Subject: Pluggable optical module for our EPON line cards

We build exchange equipment for passive fibre networks and need an SFP transceiver with a single SC port. It sends 1.25 Gb/s at 1490 nm and receives 1310 nm bursts on the same fibre, over 20 km. We need at least +6 dBm launched and -30 dBm sensitivity. Volume is 100,000 a year.

It must fit our INF-8074 cages, which are 14 x 8.95 mm inside. The body is 13.55 x 8.55 mm and 47.5 mm long behind the cage stop, open underneath for the last 10.4 mm. The 20-contact card edge is 1.0 mm thick, 2.25 mm above the underside. The cage's tab catches a post 2.65 mm wide and 0.65 mm deep, 2.5 mm behind the stop. The latch must hold 90 N. Insertion may take 18 N and extraction 12.5 N.

Cages sit side by side at 14.25 mm pitch. In service, keep within 2.0 mm above and below the body in front of the cage, and within 20 mm of the stop with nothing in the port. Modules are swapped live, from the front, by one hand without tools.

The port follows IEC 61754-4: connector 9.0 x 7.4 mm, ferrule 2.5 mm. It must survive a 40 N pull on the connector, and dust must stay out while no fibre is fitted.

The supply is 3.3 V, 300 mA at most, and the case runs from 0 to 70 °C. There is no fan in the module. Please keep it under 30 g and leave space on top for an 8 x 28 mm label.

We can pay about 14 dollars a module, of which no more than 3 should go into housing, latch and port hardware.

# The design

**What the cage and the connector leave free**

Positions are from the cage stop (forward), the centreline (right) and the body's underside (up). The load cases are 90 N on the latch post, 40 N on the connector plus about 10 N from its own spring, and 12.5 N on whatever handle pulls the module out.

An SC opening is 9.2 x 7.5 mm. Inside an 8.55 mm body it would leave 1.05 mm for roof, floor and latch together. So the port sits in a nose in front of the cage, 15.6 long and 13.6 wide, with most of the latch under its floor. Optics and board fill the 47.5 mm behind the stop.

**Two colours on one fibre**

A plain 50:50 fibre coupler with separate laser and detector would lose half the light each way. Instead, a 45 degree filter passes the laser's light and reflects the incoming light sideways to an avalanche diode, chosen for the -30 dBm. Laser and fibre share one axis, with the detector on the left.

The laser's lens focuses 10.2 mm from its header, and isolator and filter add 0.5. With the header 15.9 behind the stop and the optical plane 3.4 in front, the fibre stub is 3.4 + 15.9 - 10.2 - 0.5 = 8.6 mm long. The lens's focus varies, so the stub's holder slides 0.3 mm each way in a collar, and the collar slides sideways on the optics body. Both are laser welded once the power peaks. Glue could creep at 70 °C where microns count.

If the laser gives 0.4 mW per mA and a third reaches the fibre, +6 dBm (4 mW mean, 8 mW peak) takes a swing of at most 8 / 0.133 = 60 mA.

The axis lies 1.0 mm right of centre, which makes room for the latch spring beside the collar. On the centreline the collar's edge would be at -2.2, inside the wall of the spring's well, which ends at about -1.6.

**Keeping connector forces off the light path**

The holder's flange sits on a step in the housing, so the ferrule's push goes into the casting. The cans reach the board by flexible circuits. Stiff leads soldered straight to the board would be strained by the focus setting.

A PPSU clip holds the connector with two arms, 1.0 x 4.0 mm in section. At 25 N each, 0.9 mm off centre, an arm sees 25/4 + 22.5/0.67 = 40 MPa, against a yield of about 70. The right arm stands about 0.15 mm from the nose's inner wall, so that wall has a window for it to spring into. Widening the nose instead would use up the 14.25 mm pitch.

A 1.0 mm conductive gasket, squeezed 0.2 by the clip, presses the flange onto its seat and closes the port electrically.

**A latch that a pull tightens**

The post is part of a zinc rocker on two 1.4 mm pins. The pins' height matters. At -0.65 they lie 0.33 mm below the middle of the post, so 90 N turns the post further out, with 29 N·mm. With pins inside the body at +0.5, the same pull would turn it in with 74 N·mm, against about 11 from the spring, and only friction on the cage's tab would keep the module in.

Each pin carries 45 N at a lever of 0.8 mm: 36 / 0.27 = 134 MPa, under zinc's yield of about 220. Tipping the rocker 10 degrees raises the post's shoulder by 5.9 x sin 10° = 1.0 mm, to about 0.35 inside the underside.

**A handle that folds away**

A fixed pull tab would be simple, but the nose leaves only 4.4 mm of the 20 mm, too little for a finger. A wire bail folds over the nose and swings forward 90 degrees. A crank in its lower bar turns idle for 12 degrees, then presses the rocker's tail down. At 90 degrees the bail meets solid shoulders and becomes the handle.

Shut, its blue grip lies on the nose. The wire must spring 0.2 mm to let the grip over the front edge, which keeps it shut. We estimate 3 to 5 N for this, still to be tested.

**A casting inside a thin wrapper**

The 3 dollar aim rules out a milled housing. Two sheet halves would be cheaper still, but could not form the port, pivots and optical seat in one piece. So the base is die-cast zinc, open below, and a 0.2 mm stainless cover wraps its body.

Aluminium would be lighter, but cast walls of about 1 mm would leave 11.05 mm inside, and the board is 11.5 wide. Zinc at about 0.6 leaves 11.8, and the 30 g limit allows it.

The cover slides on from the rear and snaps into the base with two tabs. Its two grounding fingers stand 0.7 high, and the cage's roof presses them to 0.4. The label lies in an opening on top, 0.15 below the cover's outer face.

The driver chip makes 0.4 W. A pedestal comes down from the roof, leaving a 1.7 mm gap for a pad 4 x 4 mm. At 3 W/m·K that costs 0.4 x 0.0017 / (3 x 0.000016) = 14 K.

**Processes at 100,000 a year**

- Base, optics support and rocker: zinc die casting, tumbled and nickel plated. This asks for draft and, on the base, slides for mouth and barbs. Only the screw boss is machined.
- Cover and latch cover: progressive dies, with bend radii of at least one sheet thickness. Both are hard-rolled, so that they snap.
- Bail: wire former, with one bend radius throughout.
- Clip: injection moulding, with a slide through its plate for the catches.
- Holder, sleeve case and collar: turned from bar, because press fits and welding need true bores.
- Optics body: metal injection moulding, since milling its crossing seats would cost too much.
- Gasket, pad and label: steel-rule die. Dust plug: moulded EPDM. Grip: cut TPU tube.
- Board: six-layer FR4 with a bevelled card edge.

**Bought parts**

These are the laser and detector cans with their flexes, fibre stub, split sleeve, isolator, two filters, driver chip and one M1.6 x 4 screw. The return spring is coiled to our drawing. The board's other components, such as the limiting amplifier and the detector's bias supply, are not drawn.

**Order of assembly**

1. Press the stub into the holder, add the split sleeve and press on the case.
2. Fit isolator, filters and laser to the optics body. Align and weld collar and holder, then align and glue the detector.
3. Solder the flexes to the board. Push gasket and clip over the barrel and lay on the heat pad.
4. Lower this unit into the upturned base and drive the screw. Two notches in the board find tapered keys.
5. Add optics support, spring, bail with grip, and rocker. The latch cover snaps on and closes all four pivot notches.
6. Slide on the cover, then calibrate, label and plug.

**Check against the brief**

- Cage, post and card-edge sizes: met as drawn. The body is 13.55 x 8.55 in a cage of 14 x 8.95, 47.5 long and open underneath for 10.4. The post is 2.65 wide and 0.65 deep, 2.5 behind the stop, and the card 1.0 thick at 2.25.
- Front space: met in length, as the bail's wire ends 16.5 mm from the stop, of 20, and met below the body, at 1.9 with the bail shut. Above, met by calculation, at 1.85, and to be tested: a grip tube of 2.0, bored 0.8, would swell on the 0.9 wire to √(2.0² + 0.9² - 0.8²) = 2.04. The tube is therefore 1.8 in outer diameter, which swells to √(1.8² + 0.9² - 0.8²) = 1.85, and the middle of the bail's upper bar stands 0.9 above the nose, so that the grip lies on it.
- Pitch: met, 13.6 wide in 14.25.
- Mass: met, about 23 g of 30.
- Label: met, 9.1 x 32 mm behind its point, for 8 x 28.
- Swap by one hand without tools: laid out, but the forces are to be tested. Connector or plug comes out first, then a finger opens the bail and pulls.
- Live swap: not shown. The card edge's contacts are not in the model yet; ground must mate first, and the inrush current must be worked out.
- Latch at 90 N, insertion at 18 N and extraction at 12.5 N: to be tested.
- SC port: to be tested. The mouth narrows from 9.2 x 7.5 to about 9.14 x 7.44 at its inner end, which leaves only 0.04 over the connector's 7.4. Casting spread and nickel can use that up, so the mouth must be enlarged or lose its draft before release.
- Connector pull of 40 N: to be tested; 40 MPa calculated in the arms.
- Launch power, sensitivity, 1.25 Gb/s over 20 km, supply current and 0 to 70 °C: to be tested.
- Dust: to be tested. Behind the plug's spigot the key slot stays open above and the front of the clip arm's window at the side, so the plug also caps the barrel itself.
- Price: not costed. Quotes must show the 14 dollars, and the 3 for housing, latch and port hardware, before release. Castings, stampings, snap fits and a single screw serve it.

Three weak spots stay open. The opened bail swings about 4.1 mm below the body and the rocker's tail 3.7, so the module does not suit tightly stacked belly-to-belly cages. The buyer has yet to say whether the 2.0 mm also holds during a swap; if so, both must swing less. The bail takes a straight pull, but pressing it past its shoulders with more than an estimated 20 N bends the wire. A hand can press harder, so it needs a thicker wire. After release the spring brings the bail back only to the nose's edge, and a finger must click it shut; if the buyer refuses that, the bail needs a spring of its own.

design.py (build123d, millimetres) builds the pieces and their assembly, and ends with product, the parts list, where each made piece names the folder of its shop programs. Its other words: bodies: what moves as one, the first standing still; joins: how the copies of a body hold; joints: a tree, each at 0 in the pose drawn; after: joints that move first; holds_by: the pair that keeps a setting, or hand, or load; loose: taken away before the rest moves; flexible: thin and springy; stops: copies that meet at the end of a range; followers: pushed along until they touch; springs: their two ends; order: each copy with the way it comes from, and how far; show: about six seconds of the product at work; stands: false if it is held, hung or bolted down; mounted: what a wall, door or bench holds; part_of: the larger machine; in_place: wound, tied or threaded where it sits; yearly: how many are made in a year; spec: the ratings, loads, sizes and flows of such a product; turn: leaves its place by turning; tools: tool points with their payload; tolerances: datums, sizes and fits that matter, by piece. Part 1 of 2:

FILE: design.py
"""EPON OLT transceiver: an SFP module with one SC port and a bail latch.

The module's datum is the middle of the cover's underside, in the plane of the cage stop; the nose points to +y.
"""
from math import cos, radians, sin, sqrt, tan

from build123d import *


# Faces that meet the SFP cage and its connector (INF-8074, SFF-8432)
WIDTH, HEIGHT, LENGTH = 13.55, 8.55, 47.5
OPEN_Y, OPEN_W = -37.1, 11.9  # open underneath from here
POST_Y, POST_W, POST_L, POST_H = -2.5, 2.65, 2.6, 0.65  # latch post
CARD_Z, CARD_T, CARD_W, CARD_END, CARD_BEVEL = 2.25, 1.0, 9.2, -44.3, 0.3
CARD_TOP = CARD_Z + CARD_T

# SC port (IEC 61754-4)
AXIS_X, AXIS_Z = 1.0, 4.05
KEY_W, KEY_L = 2.2, 7.1
PORT_W, PORT_H, OPTICAL_Y = 9.2, 7.5, 3.4
FERRULE, BARREL, BARREL_END = 2.5, 4.65, 8.3
CATCH, HOOK_GAP, HOOK_W, HOOK_LEAD = 7.0, 5.3, 3.2, 30  # hooks before the optical plane
HEAD_W, HEAD_RAMP = 5.2, 0.6  # over the hooks' ears, which the connector's shell lifts
PORT_FLOOR, PORT_ROOF = AXIS_Z - PORT_H / 2, AXIS_Z + PORT_H / 2

# Cover
SHEET, BEND_R, PLAY, SNAP_PLAY = 0.2, 0.2, 0.05, 0.15
CORNER = BEND_R + SHEET
COVER_Y, ROOF_END, SEAM = -0.1, -47.0, 0.2
VEE_Y, VEE_X, VEE_END, LIP_Y = -9.9, 5.4, -14.7, -15.4
LIP_X, LIP_DEPTH = 5.2, 0.7
FINGER_X, FINGER_W, FINGER_SLOT = 2.3, 2.0, 0.55
FINGER = [(-8.8, 0), (-8.4, 0), (-6.6, 0.5), (-4.3, 0.7), (-3.7, 0.55)]  # (y, rise) from root to tip; the cage's roof presses it down to 0.4
TAB_W, TAB_SLOT = 1.8, 0.6
TAB = [(-20.5, 0), (-28.5, 0), (-30.5, -0.45)]  # snap tab
TAB_WINDOW_Y, TAB_WINDOW_Z = (TAB[-1][0] - SNAP_PLAY, TAB[1][0]), ((HEIGHT - TAB_W) / 2 - SHEET, (HEIGHT + TAB_W) / 2 + SHEET)
TONGUE_R = 0.5
NOTCH_W, NOTCH_END, REAR_CHAMFER, WALL_FOOT, WALL_HEAD = 6.6, -5.4, 1.1, 0.5, 7.9

# Base; with the bail shut, the nose keeps within the 2.0 above and below the body that INF-8074 allows
NOSE_W, NOSE_L, NOSE_R = 13.6, 15.6, 0.3
MARK_W, MARK_L, MARK_Y, MARK_GAP, MARK_DEPTH, MARK_DRAFT = 3.2, 1.4, 4.95, 2.3, 0.15, 20
BODY_X, BODY_Z, BODY_TOP = WIDTH / 2 - SHEET - PLAY, SHEET + PLAY, HEIGHT - SHEET - PLAY
GROOVE_X, GROOVE_W, GROOVE_Z = 4.6, 0.5, 7.75
DRAFT, PORT_DRAFT = 1.0, 0.5
ROOM_X, CEILING, SHOULDER_Z, REAR_Z = 5.9, 7.65, 7.15, 5.5
NOSE_TOP, NOSE_Z, SKIRT_Z = HEIGHT, -0.3, -1.35
BAY_X, BAY_REAR, BAY_FRONT = 5.65, 1.6, 12.2
CRADLE_X, CRADLE_Z, CRADLE_STEP, CRADLE_REAR, CRADLE_PLAY = 4.8, 2.7, 0.8, -1.05, 0.05
RIB_Y, RIB_T, RIB_W, RIB_GAP, GUIDE_Y = 3.6, 0.7, 6.0, 5.1, (4.4, 5.4)
RECESS_X, RECESS_Y, RECESS_END, RECESS_FOOT, RECESS_TOP = 6.35, 0.6, 11.0, -0.9, 7.95
ARM_WINDOW_Y, HEAD_WINDOW_Y = 5.4, 9.5
BARBS_Y, BARB_W, BARB_Z, BARB_H = (2.6, 8.3), 2.0, 7.15, 0.9

# Bail and latch; the grip lies on the nose, and the wire springs 0.2 to let it over the nose's front edge
WIRE, WIRE_R, BAIL_X, BAIL_Y = 0.9, 1.35, 6.35, 13.3
GRIP_D, GRIP_L = 1.8, 10.3  # the tube swells to 1.85 on the wire
GRIP_BORE = WIRE - 0.1
BAIL_Z, BAIL_SWING = -0.85, 90
BAIL_H = NOSE_TOP + GRIP_D / 2 - BAIL_Z
CRANK, CRANK_RISE, CRANK_X, CRANK_IDLE = 1.2, 29, 1.3, 12  # it turns idle until the grip is on the nose's edge
CRANK_WINDOW_X, CRANK_WINDOW_Y = 2.9, (12.9, 14.9)
EAR_X, EAR_END, PIVOT_PLAY, FOOT_CHAMFER = (3.2, 4.95), 14.6, 0.1, 0.7
SKIRT_END, STOP_Z = BAIL_Y - WIRE / 2, -1.9  # shoulders that end the bail's swing
ROCKER_Y, ROCKER_Z, PIN_D, PIN_L = 3.4, -0.65, 1.4, 9.0
ROCKER_W, ARM_Z, ARM_T, RISER_Y, TROUGH = 6.0, 0.05, 0.9, (0.2, 1.3), 0.4
ROCKER_SWING, POST_TIP, POST_LEAD = 10, 0.6, 0.15
TAIL_W, TAIL_Y, TAIL_END, TAIL_SLOPE, LUG_Z = 2.0, 10.0, 14.5, 40, 0.45
SPRING_AT, SPRING_D, SPRING_WIRE, SPRING_Z = (-3.6, -3.2), 2.2, 0.3, LUG_Z + 0.8
SPRING_L, SPRING_FREE, SPRING_COILS = CEILING - SPRING_Z, 7.8, 9
LATCH_T, WING_X, WING_TOP, SLOT_GAP = 0.4, NOSE_W / 2, 7.85, 0.3
WING_Y = (RECESS_Y + PLAY, RECESS_END - PLAY)
EYE_W, EYE_Z = BARB_W + 2 * SNAP_PLAY, (BARB_Z - BARB_H - SNAP_PLAY, BARB_Z + PLAY)  # the wings' holes for the barbs
RAIL_X, SUPPORT_PLAY, SILL_Z = (3.1, 4.7), 0.05, 0.7
SUPPORT_END, TUNNEL_END, TUNNEL_Z = BAY_FRONT - SUPPORT_PLAY, BAY_REAR + 2 * PLAY, 1.8

COLLAR_D, COLLAR_BORE, COLLAR_L = 4.4, 3.5, 3.5
FLANGE_D, FLANGE_L, SEAT_DEPTH, SPIGOT_D, SPIGOT_L = 5.6, 1.7, 1.3, COLLAR_BORE - PLAY, 5.2
STUB_BORE, SEAT_D, LEAD_IN = FERRULE - 0.02, BARREL - 0.04, (0.05, 0.2)  # press fits, and the case's taper: radial, axial
CASE_Y, CASE_BORE, CASE_MOUTH, CASE_LIP, EDGE = FLANGE_L - SEAT_DEPTH, 3.3, 2.7, 0.7, 0.15
CASE_L = BARREL_END - CASE_Y
CUBE, FILTER_Y, CUBE_FRONT, CUBE_REAR = 6.0, -8.9, 3.0, 7.0
LASER_Y, FOCUS, FOCUS_RANGE = FILTER_Y - CUBE_REAR, 10.2, 0.6  # the collar slides 0.3 each way to set the stub into the focus
FOCUS_SHIFT = 0.5  # the isolator and the 45 degree filter lengthen the focus
STUB_L, SPLIT_D, SPLIT_L = OPTICAL_Y - LASER_Y - FOCUS - FOCUS_SHIFT, 3.2, 6.8
POCKET, SPLITTER_T, BLOCKER, BLOCKER_T, BLOCKER_X = 1.6, 0.2, 2.0, 0.3, -1.35
ISOLATOR_D, ISOLATOR_L, ISOLATOR_Z = 2.5, 1.2, -1.6
LASER_CAP, LASER_H, LASER_HEADER, HEADER_T = 3.75, 4.0, 5.6, 1.2  # TO-56 with an aspheric lens
APD_CAP, APD_HEADER, APD_X, APD_H, APD_PLAY = 4.7, 5.4, -2.05, 2.3, 0.2  # TO-46, and its room to be aligned
LEAD_D, LEAD_L, LASER_PINS, APD_PINS = 0.45, 0.6, 1.4, 1.8  # straight leads, on squares of these sides
FLEX_T, FLEX_R, FLEX_TOP, FLEX_TAB, FLEX_LOOP = 0.1, 0.7, 6.9, 3.2, 1.5
GASKET_T, GASKET_SQUEEZE, GASKET_BORE = 1.0, 0.2, BARREL - 0.15
PLATE_W, PLATE_H, PLATE_R, CLIP_Y = 9.0, 6.6, 0.5, FLANGE_L + GASKET_T - GASKET_SQUEEZE
CLIP_T, CLIP_ARM_X, CLIP_ARM_T, CLIP_ARM_H, CLIP_BORE = RIB_Y - CLIP_Y, 3.45, 1.0, 4.0, BARREL + PLAY
CLIP_CATCH = OPTICAL_Y + CATCH - CLIP_Y

BOARD_X, BOARD_FRONT, BOARD_STEP, WING_END, WING_EDGE = 5.75, -18.5, -37.6, -12.5, -2.45
LAP, LASER_LAP, APD_LAP, APD_FLEX_W = 1.2, (AXIS_X, -19.8), (-4.1, -14.2), 2.7  # the flexes are soldered on here
KEY_Y, KEY_R, SEAT_R = -35.6, 0.8, 1.5
SCREW_AT, SCREW_D, SCREW_HOLE, BOSS_D, THREAD_DEPTH, DRILL_D, DRILL_DEPTH = (-0.6, -29.5), 1.6, 1.8, 3.4, 3.55, 1.25, 4.1
DRIVER_AT, DRIVER, DRIVER_H = (2.0, -25.3), 4.0, 0.85
PAD_T, PAD_R, PAD_SQUEEZE, PAD_RIM = 2.0, 0.5, 0.3, 0.7
PAD_SEAT = CARD_TOP + DRIVER_H + PAD_T - PAD_SQUEEZE

# Label and dust plug
LABEL_W, LABEL_T, LABEL_R, LABEL_Y, LABEL_END = 9.1, 0.1, 0.7, -10.2, -46.8
PLUG_STEPS = [(11.3, 8.2, 3.6), (8.2, 5.4, 3.2), (9.6, 6.8, 1.5)]  # flange, neck, cap: width, height, length
PLUG_R = 0.3
PLUG_W, PLUG_H, PLUG_CUP, PLUG_CUP_L = 9.0, 7.4, 5.7, 3.0
PLUG_BORE, PLUG_FLOOR, PLUG_DEPTH = BARREL - 0.2, -6.6, 8.8

VEE_SLOPE = (VEE_Y - VEE_END) / (VEE_X - SEAM / 2)
UP = (Align.CENTER, Align.CENTER, Align.MIN)


def level(z):
    return Plane.XY.offset(z)


def across(y):
    """A plane across the module, in x and z; it extrudes to the rear."""
    return Plane.XZ.offset(-y)


def span(x0, x1, y0, y1, mode=Mode.ADD):
    """A rectangle by its four edges."""
    with Locations(((x0 + x1) / 2, (y0 + y1) / 2)):
        Rectangle(abs(x1 - x0), abs(y1 - y0), mode=mode)


def outline(points, mode=Mode.ADD):
    """A polygon through these points, whichever way they run."""
    turn = sum(a[0] * b[1] - a[1] * b[0] for a, b in zip(points, points[1:] + points[:1]))
    Polygon(*(points if turn > 0 else points[::-1]), align=None, mode=mode)


def both_sides(half):
    return half + [(-x, y) for x, y in half[::-1] if x]


def notch(y, z, d):
    """A round-topped notch for a pivot, open below."""
    with Locations((y, z - d)):
        SlotCenterToCenter(2 * d, d, rotation=90)


def rear_relief():
    """What is cut from the foot of the side walls at the rear."""
    outline([(OPEN_Y, 0), (OPEN_Y, WALL_FOOT), (REAR_CHAMFER - LENGTH, WALL_FOOT), (-LENGTH, WALL_FOOT + REAR_CHAMFER), (-LENGTH, 0)])


def ribbon(points, width, sideways=(1, 0, 0)):
    """A strip of flex circuit, bent at these corners."""
    with BuildPart() as bent:
        with BuildLine() as path:
            FilletPolyline(*points, radius=FLEX_R)
        with BuildSketch(Plane(points[0], x_dir=sideways, z_dir=Vector(points[1]) - Vector(points[0]))):
            Rectangle(width, FLEX_T)
        sweep(path=path.wire())
    return bent.part


def turned(profile):
    """A round piece from its (diameter, z) profile."""
    with BuildPart() as piece:
        with BuildSketch(Plane.XZ):
            outline([(d / 2, z) for d, z in profile])
        revolve(axis=Axis.Z)
    return piece.part


def nose_bay():
    """The room behind the port's mouth, open below."""
    with BuildPart() as bay:
        with BuildSketch(level(STOP_Z)):
            span(-BAY_X, BAY_X, BAY_REAR, BAY_FRONT)
        extrude(amount=PORT_ROOF - STOP_Z, taper=PORT_DRAFT)
    return bay.part


def clip_rib(side):
    """The rib before the clip's plate, on the roof (1) or the floor (-1); its lead-in wedges the plate back against the gasket."""
    root, tip = AXIS_Z + side * PORT_H / 2, AXIS_Z + side * RIB_GAP / 2
    with BuildPart() as rib:
        with BuildSketch(Plane.YZ.offset(AXIS_X)):
            outline([(RIB_Y, root), (RIB_Y, tip + side * 0.4), (RIB_Y + GASKET_SQUEEZE, tip), (RIB_Y + RIB_T, tip), (RIB_Y + RIB_T, root)])
        extrude(amount=RIB_W / 2, both=True)
    return rib.part


def arm_window():
    """The window in the nose's right wall into which the clip's arm springs."""
    with BuildPart() as window:
        with BuildSketch(Plane.YZ.offset(BAY_X - 0.2)):
            for start, width in ((ARM_WINDOW_Y, CLIP_ARM_H), (HEAD_WINDOW_Y, HEAD_W)):
                span(start, BAY_FRONT - 0.1, AXIS_Z - width / 2 - EDGE, AXIS_Z + width / 2 + EDGE)
        extrude(amount=NOSE_W)
    return window.part


def make_base(tapped=True):
    with BuildPart() as base:
        # nose and body
        with BuildSketch(level(NOSE_Z)):
            span(-NOSE_W / 2, NOSE_W / 2, 0, NOSE_L)
        extrude(amount=NOSE_TOP - NOSE_Z)
        fillet(base.edges().group_by(Axis.Z)[-1], NOSE_R)
        with BuildSketch(across(NOSE_R)):
            with Locations((0, HEIGHT / 2)):
                RectangleRounded(2 * BODY_X, BODY_TOP - BODY_Z, BEND_R)
        extrude(amount=NOSE_R - ROOF_END)
        # skirt, which is the cage's stop, with the bail's ears and shoulders
        with BuildSketch(level(NOSE_Z)):
            span(-NOSE_W / 2, NOSE_W / 2, 0, SKIRT_END)
            span(-EAR_X[1], EAR_X[1], SKIRT_END, NOSE_L)
            span(-EAR_X[0], EAR_X[0], BAY_REAR, NOSE_L, Mode.SUBTRACT)
        extrude(amount=SKIRT_Z - NOSE_Z)
        with BuildSketch(level(SKIRT_Z)):
            for side in (-1, 1):
                span(side * (EAR_X[1] + 0.2), side * NOSE_W / 2, RECESS_END, SKIRT_END)
        extrude(amount=STOP_Z - SKIRT_Z)
        with BuildSketch(Plane.YZ):
            notch(BAIL_Y, BAIL_Z, WIRE + PIVOT_PLAY)
        extrude(amount=EAR_X[1], both=True, mode=Mode.SUBTRACT)
        with BuildSketch(Plane.YZ.offset(-BAIL_X), Plane.YZ.offset(BAIL_X)):
            outline([(NOSE_L - FOOT_CHAMFER, NOSE_Z), (NOSE_L, NOSE_Z), (NOSE_L, NOSE_Z + FOOT_CHAMFER)])
        extrude(amount=WIRE / 2, both=True, mode=Mode.SUBTRACT)
        with BuildSketch(level(NOSE_Z)):
            span(-CRANK_WINDOW_X, CRANK_WINDOW_X, *CRANK_WINDOW_Y)
        extrude(amount=AXIS_Z, mode=Mode.SUBTRACT)
        # room for the host's connector, between walls that back the cover to its end
        with BuildSketch(level(WALL_FOOT)):
            span(-OPEN_W / 2, OPEN_W / 2, -LENGTH, OPEN_Y - 0.5)
        extrude(amount=REAR_Z - WALL_FOOT, taper=PORT_DRAFT, mode=Mode.SUBTRACT)
        with BuildSketch(Plane.YZ):
            rear_relief()
        extrude(amount=WIDTH, both=True, mode=Mode.SUBTRACT)
        # recesses and barbs for the latch cover
        with BuildSketch(across(RECESS_END)):
            span(-NOSE_W, NOSE_W, SKIRT_Z, RECESS_TOP)
            outline(both_sides([(RECESS_X - 0.2, RECESS_FOOT), (RECESS_X, RECESS_FOOT + 0.4), (RECESS_X, RECESS_TOP)]), Mode.SUBTRACT)
        extrude(amount=RECESS_END - RECESS_Y, mode=Mode.SUBTRACT)
        with BuildSketch(*[across(y) for y in BARBS_Y]):
            outline(both_sides([(RECESS_X, BARB_Z - BARB_H), (NOSE_W / 2, BARB_Z - 0.2), (NOSE_W / 2, BARB_Z)]))
        extrude(amount=BARB_W / 2, both=True)
        # rooms for board, cradle and clip
        with BuildSketch(level(BODY_Z)):
            span(-ROOM_X, ROOM_X, ROOF_END + 0.7, CRADLE_REAR)
        extrude(amount=CEILING - BODY_Z, taper=DRAFT, mode=Mode.SUBTRACT)
        with BuildSketch(level(STOP_Z)):
            span(-BAY_X, BAY_X, CRADLE_STEP, BAY_FRONT)
            span(-CRADLE_X, CRADLE_X, CRADLE_REAR - 0.5, CRADLE_STEP)
        extrude(amount=CRADLE_Z - STOP_Z, taper=PORT_DRAFT, mode=Mode.SUBTRACT)
        add(nose_bay(), mode=Mode.SUBTRACT)
        for d, front, rear in ((FLANGE_D, CLIP_Y, 0), (SPIGOT_D, 0, CRADLE_REAR - 0.5)):  # the step between them is the flange's seat
            with BuildSketch(across(front)):
                with Locations((AXIS_X, AXIS_Z - 1)):
                    SlotCenterToCenter(2, d + CRADLE_PLAY, rotation=90)
                span(-BAY_X, BAY_X, CRADLE_Z, NOSE_TOP, Mode.INTERSECT)
            extrude(amount=front - rear, mode=Mode.SUBTRACT)
        add(clip_rib(1))
        with BuildSketch(level(PORT_FLOOR)):  # guide for the connector's left side
            span(-BAY_X - 0.2, AXIS_X - PORT_W / 2 - PLAY, *GUIDE_Y)
        extrude(amount=PORT_H, taper=-PORT_DRAFT)
        # mouth, key slot, and the marks for transmit and receive
        with BuildSketch(across(NOSE_L)):
            with Locations((AXIS_X, AXIS_Z)):
                Rectangle(PORT_W, PORT_H)
        extrude(amount=NOSE_L - BAY_FRONT + 0.2, taper=PORT_DRAFT, mode=Mode.SUBTRACT)
        with BuildSketch(level(NOSE_TOP)) as key:
            with Locations((AXIS_X, NOSE_L)):
                SlotOverall(2 * KEY_L, KEY_W, rotation=90)
                Rectangle(NOSE_W, 2 * KEY_L, align=(Align.CENTER, Align.MIN))
            fillet(key.vertices().sort_by_distance((AXIS_X, NOSE_L, 0))[:2], NOSE_R)
        extrude(amount=AXIS_Z - NOSE_TOP, mode=Mode.SUBTRACT)
        with BuildSketch(level(NOSE_TOP)):
            with Locations((AXIS_X, MARK_Y)), PolarLocations(MARK_GAP / 2, 2, start_angle=90):
                outline([(0, -MARK_W / 2), (MARK_L, 0), (0, MARK_W / 2)])
        extrude(amount=-MARK_DEPTH, taper=MARK_DRAFT, mode=Mode.SUBTRACT)
        # grooves for the cover's lips, with a shoulder under each
        for side in (-1, 1):
            with BuildSketch(across(VEE_END)):
                span(side * (GROOVE_X - 0.6), side * ROOM_X, SHOULDER_Z, CEILING)
            extrude(amount=VEE_END - ROOF_END)
            with BuildSketch(across(LIP_Y + 0.1)):
                span(side * GROOVE_X, side * (GROOVE_X + GROOVE_W), GROOVE_Z, BODY_TOP)
            extrude(amount=LENGTH, mode=Mode.SUBTRACT)
        # screw boss, heat pedestal and spring well
        with BuildSketch(level(CEILING)):
            with Locations(SCREW_AT):
                Circle(BOSS_D / 2 + 0.15)
        extrude(amount=CARD_TOP - CEILING, taper=2 * DRAFT)
        with BuildSketch(level(CEILING)):
            with Locations(DRIVER_AT):
                RectangleRounded(DRIVER + 1.8, DRIVER + 1.8, 0.8)
        extrude(amount=PAD_SEAT - PAD_RIM - CEILING, taper=2 * DRAFT)
        with BuildSketch(level(PAD_SEAT)):
            with Locations(DRIVER_AT):
                RectangleRounded(DRIVER + 0.3, DRIVER + 0.3, PAD_R)
        extrude(amount=-PAD_RIM, mode=Mode.SUBTRACT)
        with BuildSketch(level(CEILING)):
            span(-ROOM_X - 0.2, SPRING_AT[0] + 2, SPRING_AT[1] - 2.1, CRADLE_REAR)
        extrude(amount=AXIS_Z - CEILING, taper=DRAFT)
        fillet(base.edges().filter_by(lambda e: e.center().Y < CRADLE_REAR and abs(e.center().Z - CEILING) + e.bounding_box().size.Z < 0.01), 0.3)
        with Locations((*SPRING_AT, AXIS_Z)):
            Cone(SPRING_D / 2 + 0.22, SPRING_D / 2 + 0.1, CEILING - AXIS_Z, align=UP, mode=Mode.SUBTRACT)
        # seats for the board, and tapered keys that lead it in
        for reach, top, bottom, taper in ((SEAT_R, CEILING, CARD_TOP, DRAFT), (KEY_R - 2 * PLAY, CARD_TOP, CARD_Z, 10)):
            with BuildSketch(level(top)):
                with Locations((-BOARD_X, KEY_Y), (BOARD_X, KEY_Y)):
                    Circle(reach)
                span(-ROOM_X - 0.2, ROOM_X + 0.2, OPEN_Y - 1, 0, Mode.INTERSECT)
            extrude(amount=bottom - top, taper=taper)
        # windows for the cover's tabs and for the clip's right arm
        with BuildSketch(Plane.YZ.offset(-WIDTH / 2), Plane.YZ.offset(WIDTH / 2)):
            span(*TAB_WINDOW_Y, *TAB_WINDOW_Z)
        extrude(amount=WIDTH / 2 - ROOM_X + 0.3, both=True, mode=Mode.SUBTRACT)
        add(arm_window(), mode=Mode.SUBTRACT)
        if tapped:
            with Locations((*SCREW_AT, CARD_TOP)):
                Cylinder(SCREW_D / 2, THREAD_DEPTH, align=UP, mode=Mode.SUBTRACT)
                Cylinder(DRILL_D / 2, DRILL_DEPTH, align=UP, mode=Mode.SUBTRACT)
    return base.part


def tongue(path, width):
    """A finger or tab of the cover; z = 0 is the cover's outer face."""
    with BuildPart() as strip:
        with BuildLine(Plane.YZ) as middle:
            FilletPolyline(*[(y, rise - SHEET / 2) for y, rise in path], radius=TONGUE_R + SHEET / 2)
        with BuildSketch(across(path[0][0])):
            span(-width / 2, width / 2, -SHEET, 0)
        sweep(path=middle.wire())
    return strip.part

def make_cover():
    sides = [Location((side * WIDTH / 2, 0, HEIGHT / 2), (0, side * 90, 0)) for side in (-1, 1)]
    fingers = [Pos(side * FINGER_X, 0, HEIGHT) for side in (-1, 1)]
    with BuildPart() as cover:
        with BuildSketch(across(COVER_Y)):
            with Locations((0, HEIGHT / 2)):
                RectangleRounded(WIDTH, HEIGHT, CORNER)
                RectangleRounded(WIDTH - 2 * SHEET, HEIGHT - 2 * SHEET, BEND_R, mode=Mode.SUBTRACT)
        extrude(amount=LENGTH + COVER_Y)
        # seam and label opening, whose edges turn down into the base
        with BuildSketch(level(HEIGHT)):
            outline(both_sides([(SEAM / 2, 0), (SEAM / 2, VEE_Y), (VEE_X, VEE_END), (VEE_X, LIP_Y), (LIP_X, LIP_Y), (LIP_X, -LENGTH)]))
        extrude(amount=-SHEET, mode=Mode.SUBTRACT)
        with BuildSketch(across(LIP_Y)):
            with Locations((0, HEIGHT / 2)):
                for side in (-1, 1):
                    with Locations((side * (LIP_X + WIDTH / 2 - CORNER), 0)):
                        RectangleRounded(WIDTH, HEIGHT, CORNER)
                        RectangleRounded(WIDTH - 2 * SHEET, HEIGHT - 2 * SHEET, BEND_R, mode=Mode.SUBTRACT)
            span(-LIP_X, LIP_X, HEIGHT - LIP_DEPTH, HEIGHT, Mode.INTERSECT)
        extrude(amount=LIP_Y - ROOF_END)
        # rear end, open underneath
        with BuildSketch(Plane.YZ):
            span(-LENGTH, ROOF_END, WALL_HEAD, HEIGHT)
            rear_relief()
        extrude(amount=WIDTH, both=True, mode=Mode.SUBTRACT)
        with BuildSketch():  # notch for the rocker's arm
            span(-NOTCH_W / 2, NOTCH_W / 2, NOTCH_END, 0)
        extrude(amount=SHEET, mode=Mode.SUBTRACT)
        # two grounding fingers and two snap tabs, each in its window
        for places, path, width, slot in ((fingers, FINGER, FINGER_W, FINGER_SLOT), (sides, TAB, TAB_W, TAB_SLOT)):
            root, tip = path[0][0], path[-1][0]
            with BuildSketch(*[Plane(place) for place in places]) as window:
                span(-width / 2 - slot, width / 2 + slot, root, tip + (slot if tip > root else -slot))
                fillet(window.vertices().group_by(Axis.Y)[-1 if tip > root else 0], slot)
            extrude(amount=-SHEET, mode=Mode.SUBTRACT)
            strip = tongue(path, width)
            with Locations(*places):
                add(strip)
    return cover.part


def make_optics_support():  # the port's floor, the lower cradle and the rocker's bearings
    half, step = BAY_X - 2 * SUPPORT_PLAY, CRADLE_STEP + SUPPORT_PLAY
    with BuildPart() as support:
        with BuildSketch(level(NOSE_Z)):
            span(-half, half, step, SUPPORT_END)
        extrude(amount=PORT_FLOOR - NOSE_Z)
        with BuildSketch(level(PORT_FLOOR)):
            span(-half, half, step, TUNNEL_END)
            span(SUPPORT_PLAY - CRADLE_X, CRADLE_X - SUPPORT_PLAY, CRADLE_REAR, step)
        extrude(amount=CRADLE_Z - PORT_FLOOR, taper=DRAFT)
        with BuildSketch(level(PORT_FLOOR)):
            span(-half, half, BAY_REAR, RIB_Y + RIB_T)
        extrude(amount=SILL_Z - PORT_FLOOR)
        add(clip_rib(-1))
        with BuildSketch(level(NOSE_Z)):
            for side in (-1, 1):
                span(side * RAIL_X[0], side * RAIL_X[1], step, SUPPORT_END)
        extrude(amount=SKIRT_Z - NOSE_Z)
        with BuildSketch(Plane.YZ):
            notch(ROCKER_Y, ROCKER_Z, PIN_D + PIVOT_PLAY)
        extrude(amount=RAIL_X[1], both=True, mode=Mode.SUBTRACT)
        # seats for the stub holder's spigot and flange, and room for the rocker's arm
        with Locations(Plane((AXIS_X, 0, AXIS_Z), z_dir=(0, 1, 0))):
            Cylinder((SPIGOT_D + CRADLE_PLAY) / 2, SPIGOT_L, mode=Mode.SUBTRACT)
            Cylinder((FLANGE_D + CRADLE_PLAY) / 2, TUNNEL_END, align=UP, mode=Mode.SUBTRACT)
        with BuildSketch(level(PORT_FLOOR)):
            span(2 * AXIS_X - RAIL_X[0], RAIL_X[0], 0, TUNNEL_END)
        extrude(amount=AXIS_Z, mode=Mode.SUBTRACT)
        with BuildSketch(Plane.YZ):
            span(CRADLE_REAR, TUNNEL_END, NOSE_Z, TUNNEL_Z)
            span(TUNNEL_END, ROCKER_Y, NOSE_Z, ROCKER_Z + (PIN_D + PIVOT_PLAY) / 2)
        extrude(amount=RAIL_X[0], both=True, mode=Mode.SUBTRACT)
    return support.part


def tail_ramp(y):
    """Height of the ramp on the rocker's tail, which the crank meets after its idle turn."""
    crank, slope = radians(CRANK_RISE - CRANK_IDLE), radians(TAIL_SLOPE)
    return BAIL_Z + CRANK * sin(crank) - WIRE / 2 / cos(slope) + (BAIL_Y + CRANK * cos(crank) - y) * tan(slope)


def make_rocker():  # at rest its tail lies against the port's floor
    top, bottom = ROCKER_Z + PIN_D / 2, ROCKER_Z - PIN_D / 2
    tip, roof, keel = POST_Y - POST_L, ARM_Z + ARM_T, SKIRT_Z - LATCH_T
    flank = [(POST_W / 2, POST_Y - 0.5), (POST_TIP / 2, tip)]
    with BuildPart() as rocker:
        # arm, riser and tail; the slopes and the trough on top clear the support and the optics when the post is drawn in
        with BuildSketch(Plane.YZ):
            outline([(tip, ARM_Z), (RISER_Y[0], ARM_Z), (RISER_Y[0], bottom), (TAIL_Y - 1, bottom), (TAIL_Y + 1, keel), (TAIL_END, keel),
                     (TAIL_END, tail_ramp(TAIL_END)), (BAIL_Y, tail_ramp(BAIL_Y)), (CRANK_WINDOW_Y[0], NOSE_Z - EDGE), (BAY_FRONT, NOSE_Z),
                     (ROCKER_Y, NOSE_Z), (ROCKER_Y, top), (RISER_Y[1], top - 0.35), (RISER_Y[1], roof - 0.6), (RISER_Y[1] - 0.6, roof),
                     (POST_Y - 0.5, roof), (tip, roof - 0.4)])
        extrude(amount=ROCKER_W / 2, both=True)
        with BuildSketch():
            outline(both_sides([(ROCKER_W / 2, tip), (ROCKER_W / 2, ROCKER_Y + 2), (TAIL_W / 2, TAIL_Y), (TAIL_W / 2, TAIL_END)]))
            outline(flank + [(ROCKER_W / 2, y) for _, y in flank[::-1]], Mode.SUBTRACT)
        extrude(amount=3, both=True, mode=Mode.INTERSECT)
        with BuildSketch(across(RISER_Y[1])):
            with Locations((AXIS_X, roof - TROUGH + FLANGE_D / 2)):
                Circle(FLANGE_D / 2)
        extrude(amount=RISER_Y[1] - tip, mode=Mode.SUBTRACT)
        with BuildSketch(Location((0, ROCKER_Y, ROCKER_Z), (90 + ROCKER_SWING, 0, 0))):  # room for the focus collar at full swing
            with Locations((AXIS_X, AXIS_Z - ROCKER_Z)):
                Circle(COLLAR_D / 2 + 2 * PLAY)
        extrude(amount=ROCKER_Y - FILTER_Y, mode=Mode.SUBTRACT)
        with Locations(Plane((0, ROCKER_Y, ROCKER_Z), z_dir=(1, 0, 0))):
            Cylinder(PIN_D / 2, PIN_L)
        # lug and peg for the spring
        with BuildSketch(level(LUG_Z)):
            with Locations(SPRING_AT):
                SlotCenterPoint((0.5, 0), (0, 0), SPRING_D)
        extrude(amount=SPRING_Z - LUG_Z)
        with Locations((*SPRING_AT, SPRING_Z)):
            Cone(0.75, 0.55, 0.8, align=UP)
        # latch post of the SFP cage, with its ramp
        with BuildSketch(level(ARM_Z)):
            outline(both_sides([(POST_W / 2, POST_Y), *flank]))
        extrude(amount=-ARM_Z - POST_H)
        with BuildSketch(Plane.YZ):
            outline([(POST_Y - 0.8, -POST_H), (tip, ARM_Z + POST_LEAD), (tip, -POST_H)])
        extrude(amount=ROCKER_W, both=True, mode=Mode.SUBTRACT)
    return rocker.part


def bail_path():
    """The wire's corners about its pivot; both ends meet inside the grip sleeve."""
    reach = NOSE_L + WIRE / 2 - BAIL_Y
    crank = (CRANK * cos(radians(CRANK_RISE)), CRANK * sin(radians(CRANK_RISE)))
    half = [(0.05, 0, BAIL_H), (BAIL_X, 0, BAIL_H), (BAIL_X, reach, BAIL_H), (BAIL_X, reach, 0), (BAIL_X, 0, 0),
            (CRANK_X + CRANK, 0, 0), (CRANK_X, *crank)]
    return half + [(-x, y, z) for x, y, z in half[::-1]]


def make_bail():
    with BuildPart() as bail:
        with BuildLine() as path:
            FilletPolyline(*bail_path(), radius=WIRE_R)
        with BuildSketch(Plane(bail_path()[0], z_dir=(1, 0, 0))):
            Circle(WIRE / 2)
        sweep(path=path.wire())
    return bail.part


def make_grip_sleeve():
    with BuildPart() as grip:
        with BuildSketch(Plane.YZ):
            Circle(GRIP_D / 2)
            Circle(GRIP_BORE / 2, mode=Mode.SUBTRACT)
        extrude(amount=GRIP_L / 2, both=True)
    return grip.part


def rocker_slot():
    """Right half of the latch cover's slot, through which the rocker's tail and the bail's crank swing."""
    wide, narrow, crank = ROCKER_W / 2 + SLOT_GAP, TAIL_W / 2 + SLOT_GAP, BAIL_Y - WIRE
    return [(wide, ROCKER_Y), (wide, ROCKER_Y + 2), (narrow, TAIL_Y + SLOT_GAP), (narrow, crank), (EAR_X[0], crank), (EAR_X[0], EAR_END)]


def make_latch_cover():
    rear, front = WING_Y
    with BuildPart() as cover:
        with BuildSketch(across(front)) as section:
            span(-WING_X, WING_X, SKIRT_Z - LATCH_T, WING_TOP)
            fillet(section.vertices().group_by(Axis.Y)[0], 2 * LATCH_T)
            with Locations((0, SKIRT_Z + HEIGHT)):
                RectangleRounded(2 * (WING_X - LATCH_T), 2 * HEIGHT, LATCH_T, mode=Mode.SUBTRACT)
        extrude(amount=front - rear)
        with BuildSketch(level(SKIRT_Z)):
            span(-EAR_X[1], EAR_X[1], front, EAR_END)
        extrude(amount=-LATCH_T)
        with BuildSketch(level(SKIRT_Z)):
            outline(both_sides(rocker_slot()))
        extrude(amount=-LATCH_T, mode=Mode.SUBTRACT)
        with BuildSketch(Plane.YZ):
            for y in BARBS_Y:
                span(y - EYE_W / 2, y + EYE_W / 2, *EYE_Z)
        extrude(amount=NOSE_W, both=True, mode=Mode.SUBTRACT)
    return cover.part


def make_sc_clip():
    """Two arms hold the SC connector by square catches; the ramps of its shell lift them by the ears beside each catch."""
    catch, inner, outer = CLIP_CATCH, CLIP_ARM_X, CLIP_ARM_X + CLIP_ARM_T
    end = catch + 0.2 + (inner - HOOK_GAP / 2) / tan(radians(HOOK_LEAD))
    arm = [(outer, CLIP_T / 2), (outer, catch), (inner, catch), (inner, CLIP_T + 0.3), (inner - 0.3, CLIP_T), (inner - 0.3, CLIP_T / 2)]
    hook = [(outer, catch), (inner + 0.6, end), (inner, end), (HOOK_GAP / 2, catch + 0.2), (HOOK_GAP / 2, catch)]
    ears = hook + [(inner, catch - HEAD_RAMP), (outer, catch - HEAD_RAMP)]
    with BuildPart() as clip:
        with BuildSketch():
            span(-PLATE_W / 2, PLATE_W / 2, 0, CLIP_T)
        extrude(amount=PLATE_H / 2, both=True, taper=PORT_DRAFT)
        middle_of_ear, ear_w = (HEAD_W + HOOK_W) / 4, (HEAD_W - HOOK_W) / 2
        for profile, z, width in ((arm, 0, CLIP_ARM_H), (hook, 0, HOOK_W), (ears, -middle_of_ear, ear_w), (ears, middle_of_ear, ear_w)):
            with BuildSketch(level(z)):
                for side in (-1, 1):
                    outline([(side * x, y) for x, y in profile])
            extrude(amount=width / 2, both=True)
        with BuildSketch(across(catch)):  # hole for the barrel, slotted for the core that forms the catches
            Circle(CLIP_BORE / 2)
            Rectangle(2 * inner, HOOK_W)
        extrude(amount=catch, mode=Mode.SUBTRACT)
    return clip.part


def make_emi_gasket():
    """Squeezed by the clip, it presses the holder's flange onto its seat, and bonds flange and barrel to the walls round them."""
    with BuildPart() as gasket:
        with BuildSketch():
            RectangleRounded(PLATE_W, PLATE_H, PLATE_R)
            Circle(GASKET_BORE / 2, mode=Mode.SUBTRACT)
        extrude(amount=GASKET_T)
    return gasket.part


def make_stub_holder():
    return turned([(STUB_BORE, -SPIGOT_L), (SPIGOT_D - 2 * EDGE, -SPIGOT_L), (SPIGOT_D, EDGE - SPIGOT_L), (SPIGOT_D, 0), (FLANGE_D, 0),
                   (FLANGE_D, FLANGE_L), (SEAT_D + 2 * PLAY, FLANGE_L), (SEAT_D, FLANGE_L - PLAY), (SEAT_D, CASE_Y),
                   (STUB_BORE + 2 * EDGE, CASE_Y), (STUB_BORE, CASE_Y - EDGE)])


def make_sleeve_case():  # the SC port's barrel
    return turned([(CASE_BORE, 0), (BARREL - 2 * LEAD_IN[0], 0), (BARREL, LEAD_IN[1]), (BARREL, CASE_L - 2 * EDGE), (BARREL - 4 * EDGE, CASE_L),
                   (CASE_MOUTH + 4 * EDGE, CASE_L), (CASE_MOUTH, CASE_L - 2 * EDGE),
                   (CASE_MOUTH, CASE_L - CASE_LIP), (CASE_BORE, CASE_L - CASE_LIP)])


def make_focus_collar():
    return turned([(COLLAR_BORE, 0), (COLLAR_D, 0), (COLLAR_D, COLLAR_L - EDGE), (COLLAR_D - 2 * EDGE, COLLAR_L), (COLLAR_BORE, COLLAR_L)])


def filter_pocket():
    """The pocket whose slanted floor carries the 45 degree filter."""
    behind = SPLITTER_T * sqrt(2)
    with BuildPart() as pocket:
        with BuildSketch(Plane.XZ):
            outline([(BLOCKER_X, -POCKET / 2), (behind - POCKET / 2, -POCKET / 2), (behind + POCKET / 2, POCKET / 2), (BLOCKER_X, POCKET / 2)])
        extrude(amount=POCKET / 2, both=True)
    return pocket.part


def make_optics_body():  # its origin is the middle of the 45 degree filter, the fibre lies toward +z
    with BuildPart() as body:
        with BuildSketch(level(-CUBE_REAR)):
            RectangleRounded(CUBE, CUBE, 0.4)
        extrude(amount=CUBE_REAR + CUBE_FRONT)
        with Locations((0, 0, -CUBE_REAR)):  # seats of laser and isolator, and the beam's way
            Cylinder(LASER_CAP / 2 + PLAY, CUBE_REAR + ISOLATOR_Z - ISOLATOR_L - 0.1, align=UP, mode=Mode.SUBTRACT)
            Cylinder(ISOLATOR_D / 2 + PLAY, CUBE_REAR + ISOLATOR_Z, align=UP, mode=Mode.SUBTRACT)
            Cylinder(0.5, CUBE_REAR + POCKET / 4, align=UP, mode=Mode.SUBTRACT)
        with Locations((0, 0, POCKET / 2)):
            Cylinder(0.6, CUBE_FRONT, align=UP, mode=Mode.SUBTRACT)
        with Locations((0, 0, CUBE_FRONT - FOCUS_RANGE)):  # room for the stub's end
            Cylinder(FERRULE / 2 + EDGE, FOCUS_RANGE, align=UP, mode=Mode.SUBTRACT)
        with BuildSketch(Plane.YZ.offset(APD_X + PLAY)):  # seats of detector and filters
            Circle(APD_CAP / 2 + APD_PLAY)
        extrude(amount=-CUBE, mode=Mode.SUBTRACT)
        with BuildSketch(Plane.YZ.offset(BLOCKER_X)):
            Rectangle(BLOCKER + 0.1, BLOCKER + 0.1)
        extrude(amount=-CUBE, mode=Mode.SUBTRACT)
        add(filter_pocket(), mode=Mode.SUBTRACT)
    return body.part


def board_outline():
    """Corners of the board: the SFP card edge at the rear, a wing for the detector's flex in front."""
    card = [(BOARD_X, BOARD_STEP), (CARD_W / 2, BOARD_STEP), (CARD_W / 2, CARD_END + 0.3), (CARD_W / 2 - 0.3, CARD_END)]
    return [(-BOARD_X, WING_END), (WING_EDGE, WING_END), (WING_EDGE, BOARD_FRONT), (BOARD_X, BOARD_FRONT)] + both_sides(card)


def board_face():
    with BuildSketch() as face:
        outline(board_outline())
        inside = [(WING_EDGE, BOARD_FRONT), (CARD_W / 2, BOARD_STEP), (-CARD_W / 2, BOARD_STEP)]
        fillet([v for v in face.vertices() if any((Vector(v) - Vector(p)).length < 0.01 for p in inside)], 0.5)
        with Locations((-BOARD_X, KEY_Y), (BOARD_X, KEY_Y)):
            Circle(KEY_R, mode=Mode.SUBTRACT)
    return face.face()


def make_board():
    with BuildPart() as board:
        extrude(board_face(), amount=CARD_T, dir=(0, 0, 1))
        with BuildSketch(Plane.YZ):
            for face, inward in ((0, 1), (CARD_T, -1)):
                outline([(CARD_END, face), (CARD_END + CARD_BEVEL, face), (CARD_END, face + inward * CARD_BEVEL)])
        extrude(amount=CARD_W, both=True, mode=Mode.SUBTRACT)
        with Locations(SCREW_AT):
            Hole(SCREW_HOLE / 2)
    return board.part


def make_heat_pad():
    with BuildPart() as pad:
        with BuildSketch():
            RectangleRounded(DRIVER, DRIVER, PAD_R)
        extrude(amount=PAD_T)
    return pad.part


def make_label():
    with BuildPart() as label:
        with BuildSketch() as face:
            outline(both_sides([(0, LABEL_Y), (LABEL_W / 2, LABEL_Y - LABEL_W / 2 * VEE_SLOPE), (LABEL_W / 2, LABEL_END)]))
            fillet(face.vertices().group_by(Axis.Y)[0], LABEL_R)
        extrude(amount=LABEL_T)
    return label.part


def make_dust_plug():
    """Its origin is the nose's face, at the height of the port's axis."""
    with BuildPart() as plug:
        y = 0
        for width, height, length in PLUG_STEPS:
            with BuildPart() as step:
                with Locations((0, y + length / 2, 0)):
                    Box(width, length, height)
                if width > PORT_W:  # flange and cap are rounded
                    fillet(step.edges().filter_by_position(Axis.Y, y + length / 4, y + 2 * length), PLUG_R)
            y += length
        # spigot with two ribs that grip the port, and a cup on a stem that passes the clip's hooks and caps the barrel
        with BuildSketch(Plane.XZ):
            with Locations((AXIS_X, 0)):
                Rectangle(PLUG_W, PLUG_H)
                SlotOverall(PORT_W + 0.4, 1.2)
        extrude(amount=NOSE_L - BAY_FRONT - 0.1)
        chamfer(plug.edges().group_by(Axis.Y)[0], 0.25)
        for width, length in ((HOOK_GAP - PLAY, PLUG_DEPTH), (PLUG_CUP, PLUG_CUP_L)):
            with BuildSketch(across(length - PLUG_DEPTH)):
                with Locations((AXIS_X, 0)):
                    RectangleRounded(width, PLUG_CUP + 0.5, 0.5)
            extrude(amount=length)
        with BuildSketch(across(PLUG_FLOOR)):
            with Locations((AXIS_X, 0)):
                Circle(PLUG_BORE / 2)
        extrude(amount=PLUG_DEPTH, mode=Mode.SUBTRACT)
    return plug.part


def make_return_spring():  # the coil's envelope
    with BuildPart() as spring:
        with BuildSketch():
            Circle(SPRING_D / 2)
            Circle(SPRING_D / 2 - SPRING_WIRE, mode=Mode.SUBTRACT)
        extrude(amount=SPRING_L)
    return spring.part




def make_laser_can():
    """Gives 0.4 mW a mA, of which a third reaches the fibre. Its origin is the header's face."""
    with BuildPart() as can:
        add(turned([(0, -HEADER_T), (LASER_HEADER, -HEADER_T), (LASER_HEADER, 0), (LASER_CAP, 0), (LASER_CAP, LASER_H), (0, LASER_H)]))
        with BuildSketch(level(-HEADER_T)):
            with GridLocations(LASER_PINS, LASER_PINS, 2, 2):
                Circle(LEAD_D / 2)
        extrude(amount=-LEAD_L)
    return can.part

def make_laser_flex():
    """A 25 ohm line in polyimide, from the laser's leads to the board; its loop takes up the focus setting."""
    y, lap = LASER_Y - HEADER_T - FLEX_T / 2, CARD_TOP + FLEX_T / 2
    path = [(y, AXIS_Z - FLEX_TAB / 2), (y, FLEX_TOP), (y - FLEX_LOOP, FLEX_TOP), (y - FLEX_LOOP, lap), (LASER_LAP[1] - LAP / 2, lap)]
    with BuildPart() as flex:
        add(ribbon([(AXIS_X, *corner) for corner in path], FLEX_TAB))
        with BuildSketch(across(y)):
            with Locations((AXIS_X, AXIS_Z)), GridLocations(LASER_PINS, LASER_PINS, 2, 2):
                Circle(LEAD_D / 2)
        extrude(amount=FLEX_T, both=True, mode=Mode.SUBTRACT)
    return flex.part


def detector_leads():
    """Four leads round the one that grounds the header."""
    Circle(LEAD_D / 2)
    with GridLocations(APD_PINS, APD_PINS, 2, 2):
        Circle(LEAD_D / 2)


def make_detector_can():
    """Its origin is the middle of the cap's face."""
    with BuildPart() as can:
        add(turned([(0, -APD_H), (APD_HEADER, -APD_H), (APD_HEADER, 0.3 - APD_H), (APD_CAP, 0.3 - APD_H), (APD_CAP, 0), (1.5, 0), (1, 0.25), (0, 0.25)]))
        with BuildSketch(level(-APD_H)):
            detector_leads()
        extrude(amount=-LEAD_L)
    return can.part


def make_detector_flex():
    """A matched pair, supply and bias over a ground layer; the drop to the board takes up focus and alignment."""
    x, left, lap = AXIS_X + APD_X - APD_H - FLEX_T / 2, APD_LAP[0] - APD_FLEX_W / 2, CARD_TOP + FLEX_T / 2
    neck, drop = FILTER_Y - FLEX_TAB / 2 - 0.5, APD_LAP[1] + LAP / 2 + FLEX_R
    with BuildPart() as flex:
        add(ribbon([(x, FILTER_Y, AXIS_Z - FLEX_TAB / 2), (x, FILTER_Y, FLEX_TOP), (left, FILTER_Y, FLEX_TOP)], FLEX_TAB, (0, 1, 0)))
        with BuildSketch(level(FLEX_TOP)):
            span(left, x - FLEX_R - FLEX_T, neck, FILTER_Y)
        extrude(amount=FLEX_T / 2, both=True)
        add(ribbon([(APD_LAP[0], *corner) for corner in [(neck, FLEX_TOP), (drop, FLEX_TOP), (drop, lap), (APD_LAP[1] - LAP / 2, lap)]], APD_FLEX_W))
        with BuildSketch(Plane((x, FILTER_Y, AXIS_Z), z_dir=(1, 0, 0))):
            detector_leads()
        extrude(amount=FLEX_T, both=True, mode=Mode.SUBTRACT)
    return flex.part


def make_fibre_stub():  # both ends are chamfered; the rear face is polished at 6 degrees and drawn square
    return turned([(0, -STUB_L), (FERRULE - 0.3, -STUB_L), (FERRULE, 0.4 - STUB_L), (FERRULE, -0.3), (FERRULE - 0.6, 0), (0, 0)])


def make_split_sleeve():  # drawn as the stub spreads it
    with BuildPart() as sleeve:
        with BuildSketch():
            Circle(SPLIT_D / 2)
            Circle(FERRULE / 2, mode=Mode.SUBTRACT)
            span(-0.2, 0.2, 0, SPLIT_D, Mode.SUBTRACT)
        extrude(amount=SPLIT_L)
    return sleeve.part


def make_isolator():
    return turned([(0, -ISOLATOR_L), (ISOLATOR_D, -ISOLATOR_L), (ISOLATOR_D, 0), (0, 0)])


def make_slab(length, width, thickness):
    with BuildPart() as slab:
        Box(length, width, thickness, align=UP)
    return slab.part


def make_screw():  # ISO 7045 M1.6 x 4
    return turned([(0, -4), (1.2, -4), (SCREW_D, -3.8), (SCREW_D, 0), (3.2, 0), (3.2, 0.6), (2, 1.3), (0, 1.3)])


LIFT = -STOP_Z
DATUM = Pos(0, 0, LIFT)


def on_axis(y):
    """A place on the optical axis, with the piece's z toward the fibre."""
    return DATUM * Location((AXIS_X, y, AXIS_Z), (-90, 0, 0))


def at(x, y, z):
    return [x, y, z + LIFT]


if __name__ == "__main__":
    assembly = Compound(children=[
        DATUM * make_base(),  # Base-1
        DATUM * make_cover(),  # Cover-1
        DATUM * make_optics_support(),  # Optics support-1
        DATUM * make_rocker(),  # Rocker-1
        DATUM * make_latch_cover(),  # Latch cover-1
        DATUM * Pos(*SPRING_AT, SPRING_Z) * make_return_spring(),  # Return spring-1
        DATUM * Pos(0, BAIL_Y, BAIL_Z) * make_bail(),  # Bail-1
        DATUM * Pos(0, BAIL_Y, BAIL_Z + BAIL_H) * make_grip_sleeve(),  # Grip sleeve-1
        DATUM * Pos(AXIS_X, CLIP_Y, AXIS_Z) * make_sc_clip(),  # SC clip-1
        on_axis(CLIP_Y - GASKET_T) * make_emi_gasket(),  # EMI gasket-1
        on_axis(0) * make_stub_holder(),  # Stub holder-1
        on_axis(CASE_Y) * make_sleeve_case(),  # Sleeve case-1
        on_axis(OPTICAL_Y) * make_fibre_stub(),  # Fibre stub-1
        on_axis(CASE_Y) * make_split_sleeve(),  # Split sleeve-1
        on_axis(FILTER_Y + CUBE_FRONT) * make_focus_collar(),  # Focus collar-1
        on_axis(FILTER_Y) * make_optics_body(),  # Optics body-1
        on_axis(FILTER_Y + ISOLATOR_Z) * make_isolator(),  # Isolator-1
        on_axis(FILTER_Y) * Rot(0, 135, 0) * make_slab(1.8, 1.5, SPLITTER_T),  # Splitting filter-1
        on_axis(FILTER_Y) * Location((BLOCKER_X, 0, 0), (0, -90, 0)) * make_slab(BLOCKER, BLOCKER, BLOCKER_T),  # Blocking filter-1
        on_axis(LASER_Y) * make_laser_can(),  # Laser can-1
        DATUM * make_laser_flex(),  # Laser flex-1
        on_axis(FILTER_Y) * Location((APD_X, 0, 0), (0, 90, 0)) * make_detector_can(),  # Detector can-1
        DATUM * make_detector_flex(),  # Detector flex-1
        DATUM * Pos(0, 0, CARD_Z) * make_board(),  # Board-1
        DATUM * Pos(*DRIVER_AT, CARD_TOP) * make_slab(DRIVER, DRIVER, DRIVER_H),  # Driver chip-1
        DATUM * Pos(*DRIVER_AT, CARD_TOP + DRIVER_H) * make_heat_pad(),  # Heat pad-1
        DATUM * Location((*SCREW_AT, CARD_Z), (180, 0, 0)) * make_screw(),  # Board screw-1
        DATUM * Pos(0, 0, BODY_TOP) * make_label(),  # Label-1
        DATUM * Pos(0, NOSE_L, AXIS_Z) * make_dust_plug(),  # Dust plug-1
    ])

BELOW, ABOVE, FRONT, REAR, LEFT = [0, 0, -1], [0, 0, 1], [0, 1, 0], [0, -1, 0], [-1, 0, 0]
BAIL_PIVOT = {"at": at(0, BAIL_Y, BAIL_Z), "axis": [-1, 0, 0]}
LASER_UNIT = "DFB laser diode 1490 nm with monitor diode, TO-56 with aspheric lens and flex tail, focus 10.2, 0.1 W"
DETECTOR_UNIT = "avalanche photodiode 1310 nm with burst-mode preamplifier, TO-46 with flex tail, 0.1 W"

product = {
    "name": "EPON OLT SFP transceiver",
    "yearly": 100000,
    "pieces": {
        "Base": {"folder": "base", "material": "zinc", "finish": "nickel",
                 "threads": [{"male": False, "d": SCREW_D, "pitch": 0.35,
                              "from": [*SCREW_AT, CARD_TOP], "to": [*SCREW_AT, CARD_TOP + THREAD_DEPTH]}]},
        # Both covers are strip rolled three-quarter hard, spring and bail spring-hard wire: named by their alloy
        "Cover": {"folder": "cover", "material": "stainless steel 304", "finish": "stainless steel", "flexible": True},
        "Optics support": {"folder": "optics_support", "material": "zinc", "finish": "nickel"},
        "Rocker": {"folder": "rocker", "material": "zinc", "finish": "nickel"},
        "Latch cover": {"folder": "latch_cover", "material": "stainless steel 304", "finish": "stainless steel", "flexible": True},
        "Return spring": {"folder": "return_spring", "material": "stainless steel 304", "finish": "stainless steel"},
        "Bail": {"folder": "bail", "material": "stainless steel 304", "finish": "stainless steel"},
        "Grip sleeve": {"folder": "grip_sleeve", "material": "TPU", "finish": "#1a56c0 plastic"},
        "SC clip": {"folder": "sc_clip", "material": "PPSU", "finish": "black plastic"},
        "EMI gasket": {"folder": "emi_gasket", "material": "silicone", "finish": "grey rubber"},  # filled with nickel graphite to conduct
        "Stub holder": {"folder": "stub_holder", "material": "stainless steel 304", "finish": "stainless steel"},
        "Sleeve case": {"folder": "sleeve_case", "material": "stainless steel 304", "finish": "stainless steel"},
        "Focus collar": {"folder": "focus_collar", "material": "stainless steel 304", "finish": "stainless steel"},
        "Optics body": {"folder": "optics_body", "material": "stainless steel 316", "finish": "stainless steel"},
        "Board": {"folder": "board", "material": "FR4", "finish": "green"},
        "Heat pad": {"folder": "heat_pad", "material": "silicone", "finish": "grey rubber"},  # filled with ceramic to conduct heat
        "Label": {"folder": "label", "material": "PET", "finish": "#e2e4f6 plastic"},
        "Dust plug": {"folder": "dust_plug", "material": "rubber EPDM", "finish": "black rubber"},
        "Fibre stub": {"bought": "zirconia fibre stub 2.5 x 8.6, single mode, rear face angled", "material": "ceramic", "finish": "white plastic", "grams": 0.2},
        "Split sleeve": {"bought": "zirconia split sleeve 2.5 x 3.2 x 6.8", "material": "ceramic", "finish": "white plastic", "grams": 0.12},
        "Isolator": {"bought": "free-space optical isolator 1490 nm, 2.5 x 1.2", "finish": "nickel", "grams": 0.04},
        "Splitting filter": {"bought": "45 degree WDM filter, passes 1490 nm, reflects 1310 nm",
                             "material": "glass", "finish": "clear", "grams": 0.002},
        "Blocking filter": {"bought": "0 degree filter, passes 1310 nm", "material": "glass", "finish": "clear", "grams": 0.003},
        "Laser can": {"bought": LASER_UNIT, "material": "steel", "finish": "gold", "grams": 0.35},
        "Laser flex": {"bought": LASER_UNIT, "finish": "#c8781e plastic", "grams": 0.01, "flexible": True},
        "Detector can": {"bought": DETECTOR_UNIT, "material": "steel", "finish": "gold", "grams": 0.3},
        "Detector flex": {"bought": DETECTOR_UNIT, "finish": "#c8781e plastic", "grams": 0.01, "flexible": True},
        "Driver chip": {"bought": "laser driver chip, QFN-24 4 x 4, 3.3 V 0.4 W", "finish": "black plastic", "grams": 0.04},
        "Board screw": {"bought": "ISO7045 M1.6x4"},  # with a patch of thread locker
    },
    "tolerances": {  # the receptacle's two press fits
        "Stub holder": {"features": [{"at": [STUB_BORE / 2, 0, -SPIGOT_L / 2], "size": "H7"},
                                     {"at": [SEAT_D / 2, 0, FLANGE_L - SEAT_DEPTH / 2], "size": "H7", "ra": 0.8}]},
        "Sleeve case": {"features": [{"at": [BARREL / 2, 0, SEAT_DEPTH / 2], "size": "h7", "ra": 0.8}]},
    },
    "bodies": {"frame": ["Base-1"], "bail": ["Bail-1", "Grip sleeve-1"], "rocker": ["Rocker-1"], "plug": ["Dust plug-1"]},
    "joins": [
        ["Cover-1", "Base-1", "snap"], ["Latch cover-1", "Base-1", "snap"], ["Label-1", "Base-1", "glue"], ["Grip sleeve-1", "Bail-1", "press"],
        ["Fibre stub-1", "Stub holder-1", "press"],  # a cupped ram on its chamfer drives it to the fixture's depth stop
        ["Sleeve case-1", "Stub holder-1", "press"], ["EMI gasket-1", "Sleeve case-1", "press"],
        # spots of a pulsed laser, set while the parts are held in alignment
        ["Stub holder-1", "Focus collar-1", "weld"], ["Focus collar-1", "Optics body-1", "weld"], ["Laser can-1", "Optics body-1", "weld"],
        *[[copy, "Optics body-1", "glue"] for copy in ("Isolator-1", "Splitting filter-1", "Blocking filter-1", "Detector can-1")],
        *[[copy, "Board-1", "solder"] for copy in ("Laser flex-1", "Detector flex-1", "Driver chip-1")],
    ],
    "joints": [
        {"name": "plug", "type": "slide", "on": "frame", "moves": "plug", "at": at(AXIS_X, NOSE_L, AXIS_Z), "axis": FRONT, "range": [0, 20],
         "loose": True, "holds_by": ["Dust plug-1", "Base-1"]},
        {"name": "bail", "type": "hinge", "on": "frame", "moves": "bail", **BAIL_PIVOT, "range": [0, BAIL_SWING], "after": {"plug": 20},
         "holds_by": ["Grip sleeve-1", "Base-1"]},
        {"name": "latch", "type": "hinge", "on": "frame", "moves": "rocker", "at": at(0, ROCKER_Y, ROCKER_Z), "axis": [-1, 0, 0], "range": [0, ROCKER_SWING]},
    ],
    "followers": [{"joint": "latch", "between": ["Rocker-1", "Bail-1"], "toward": -1}],
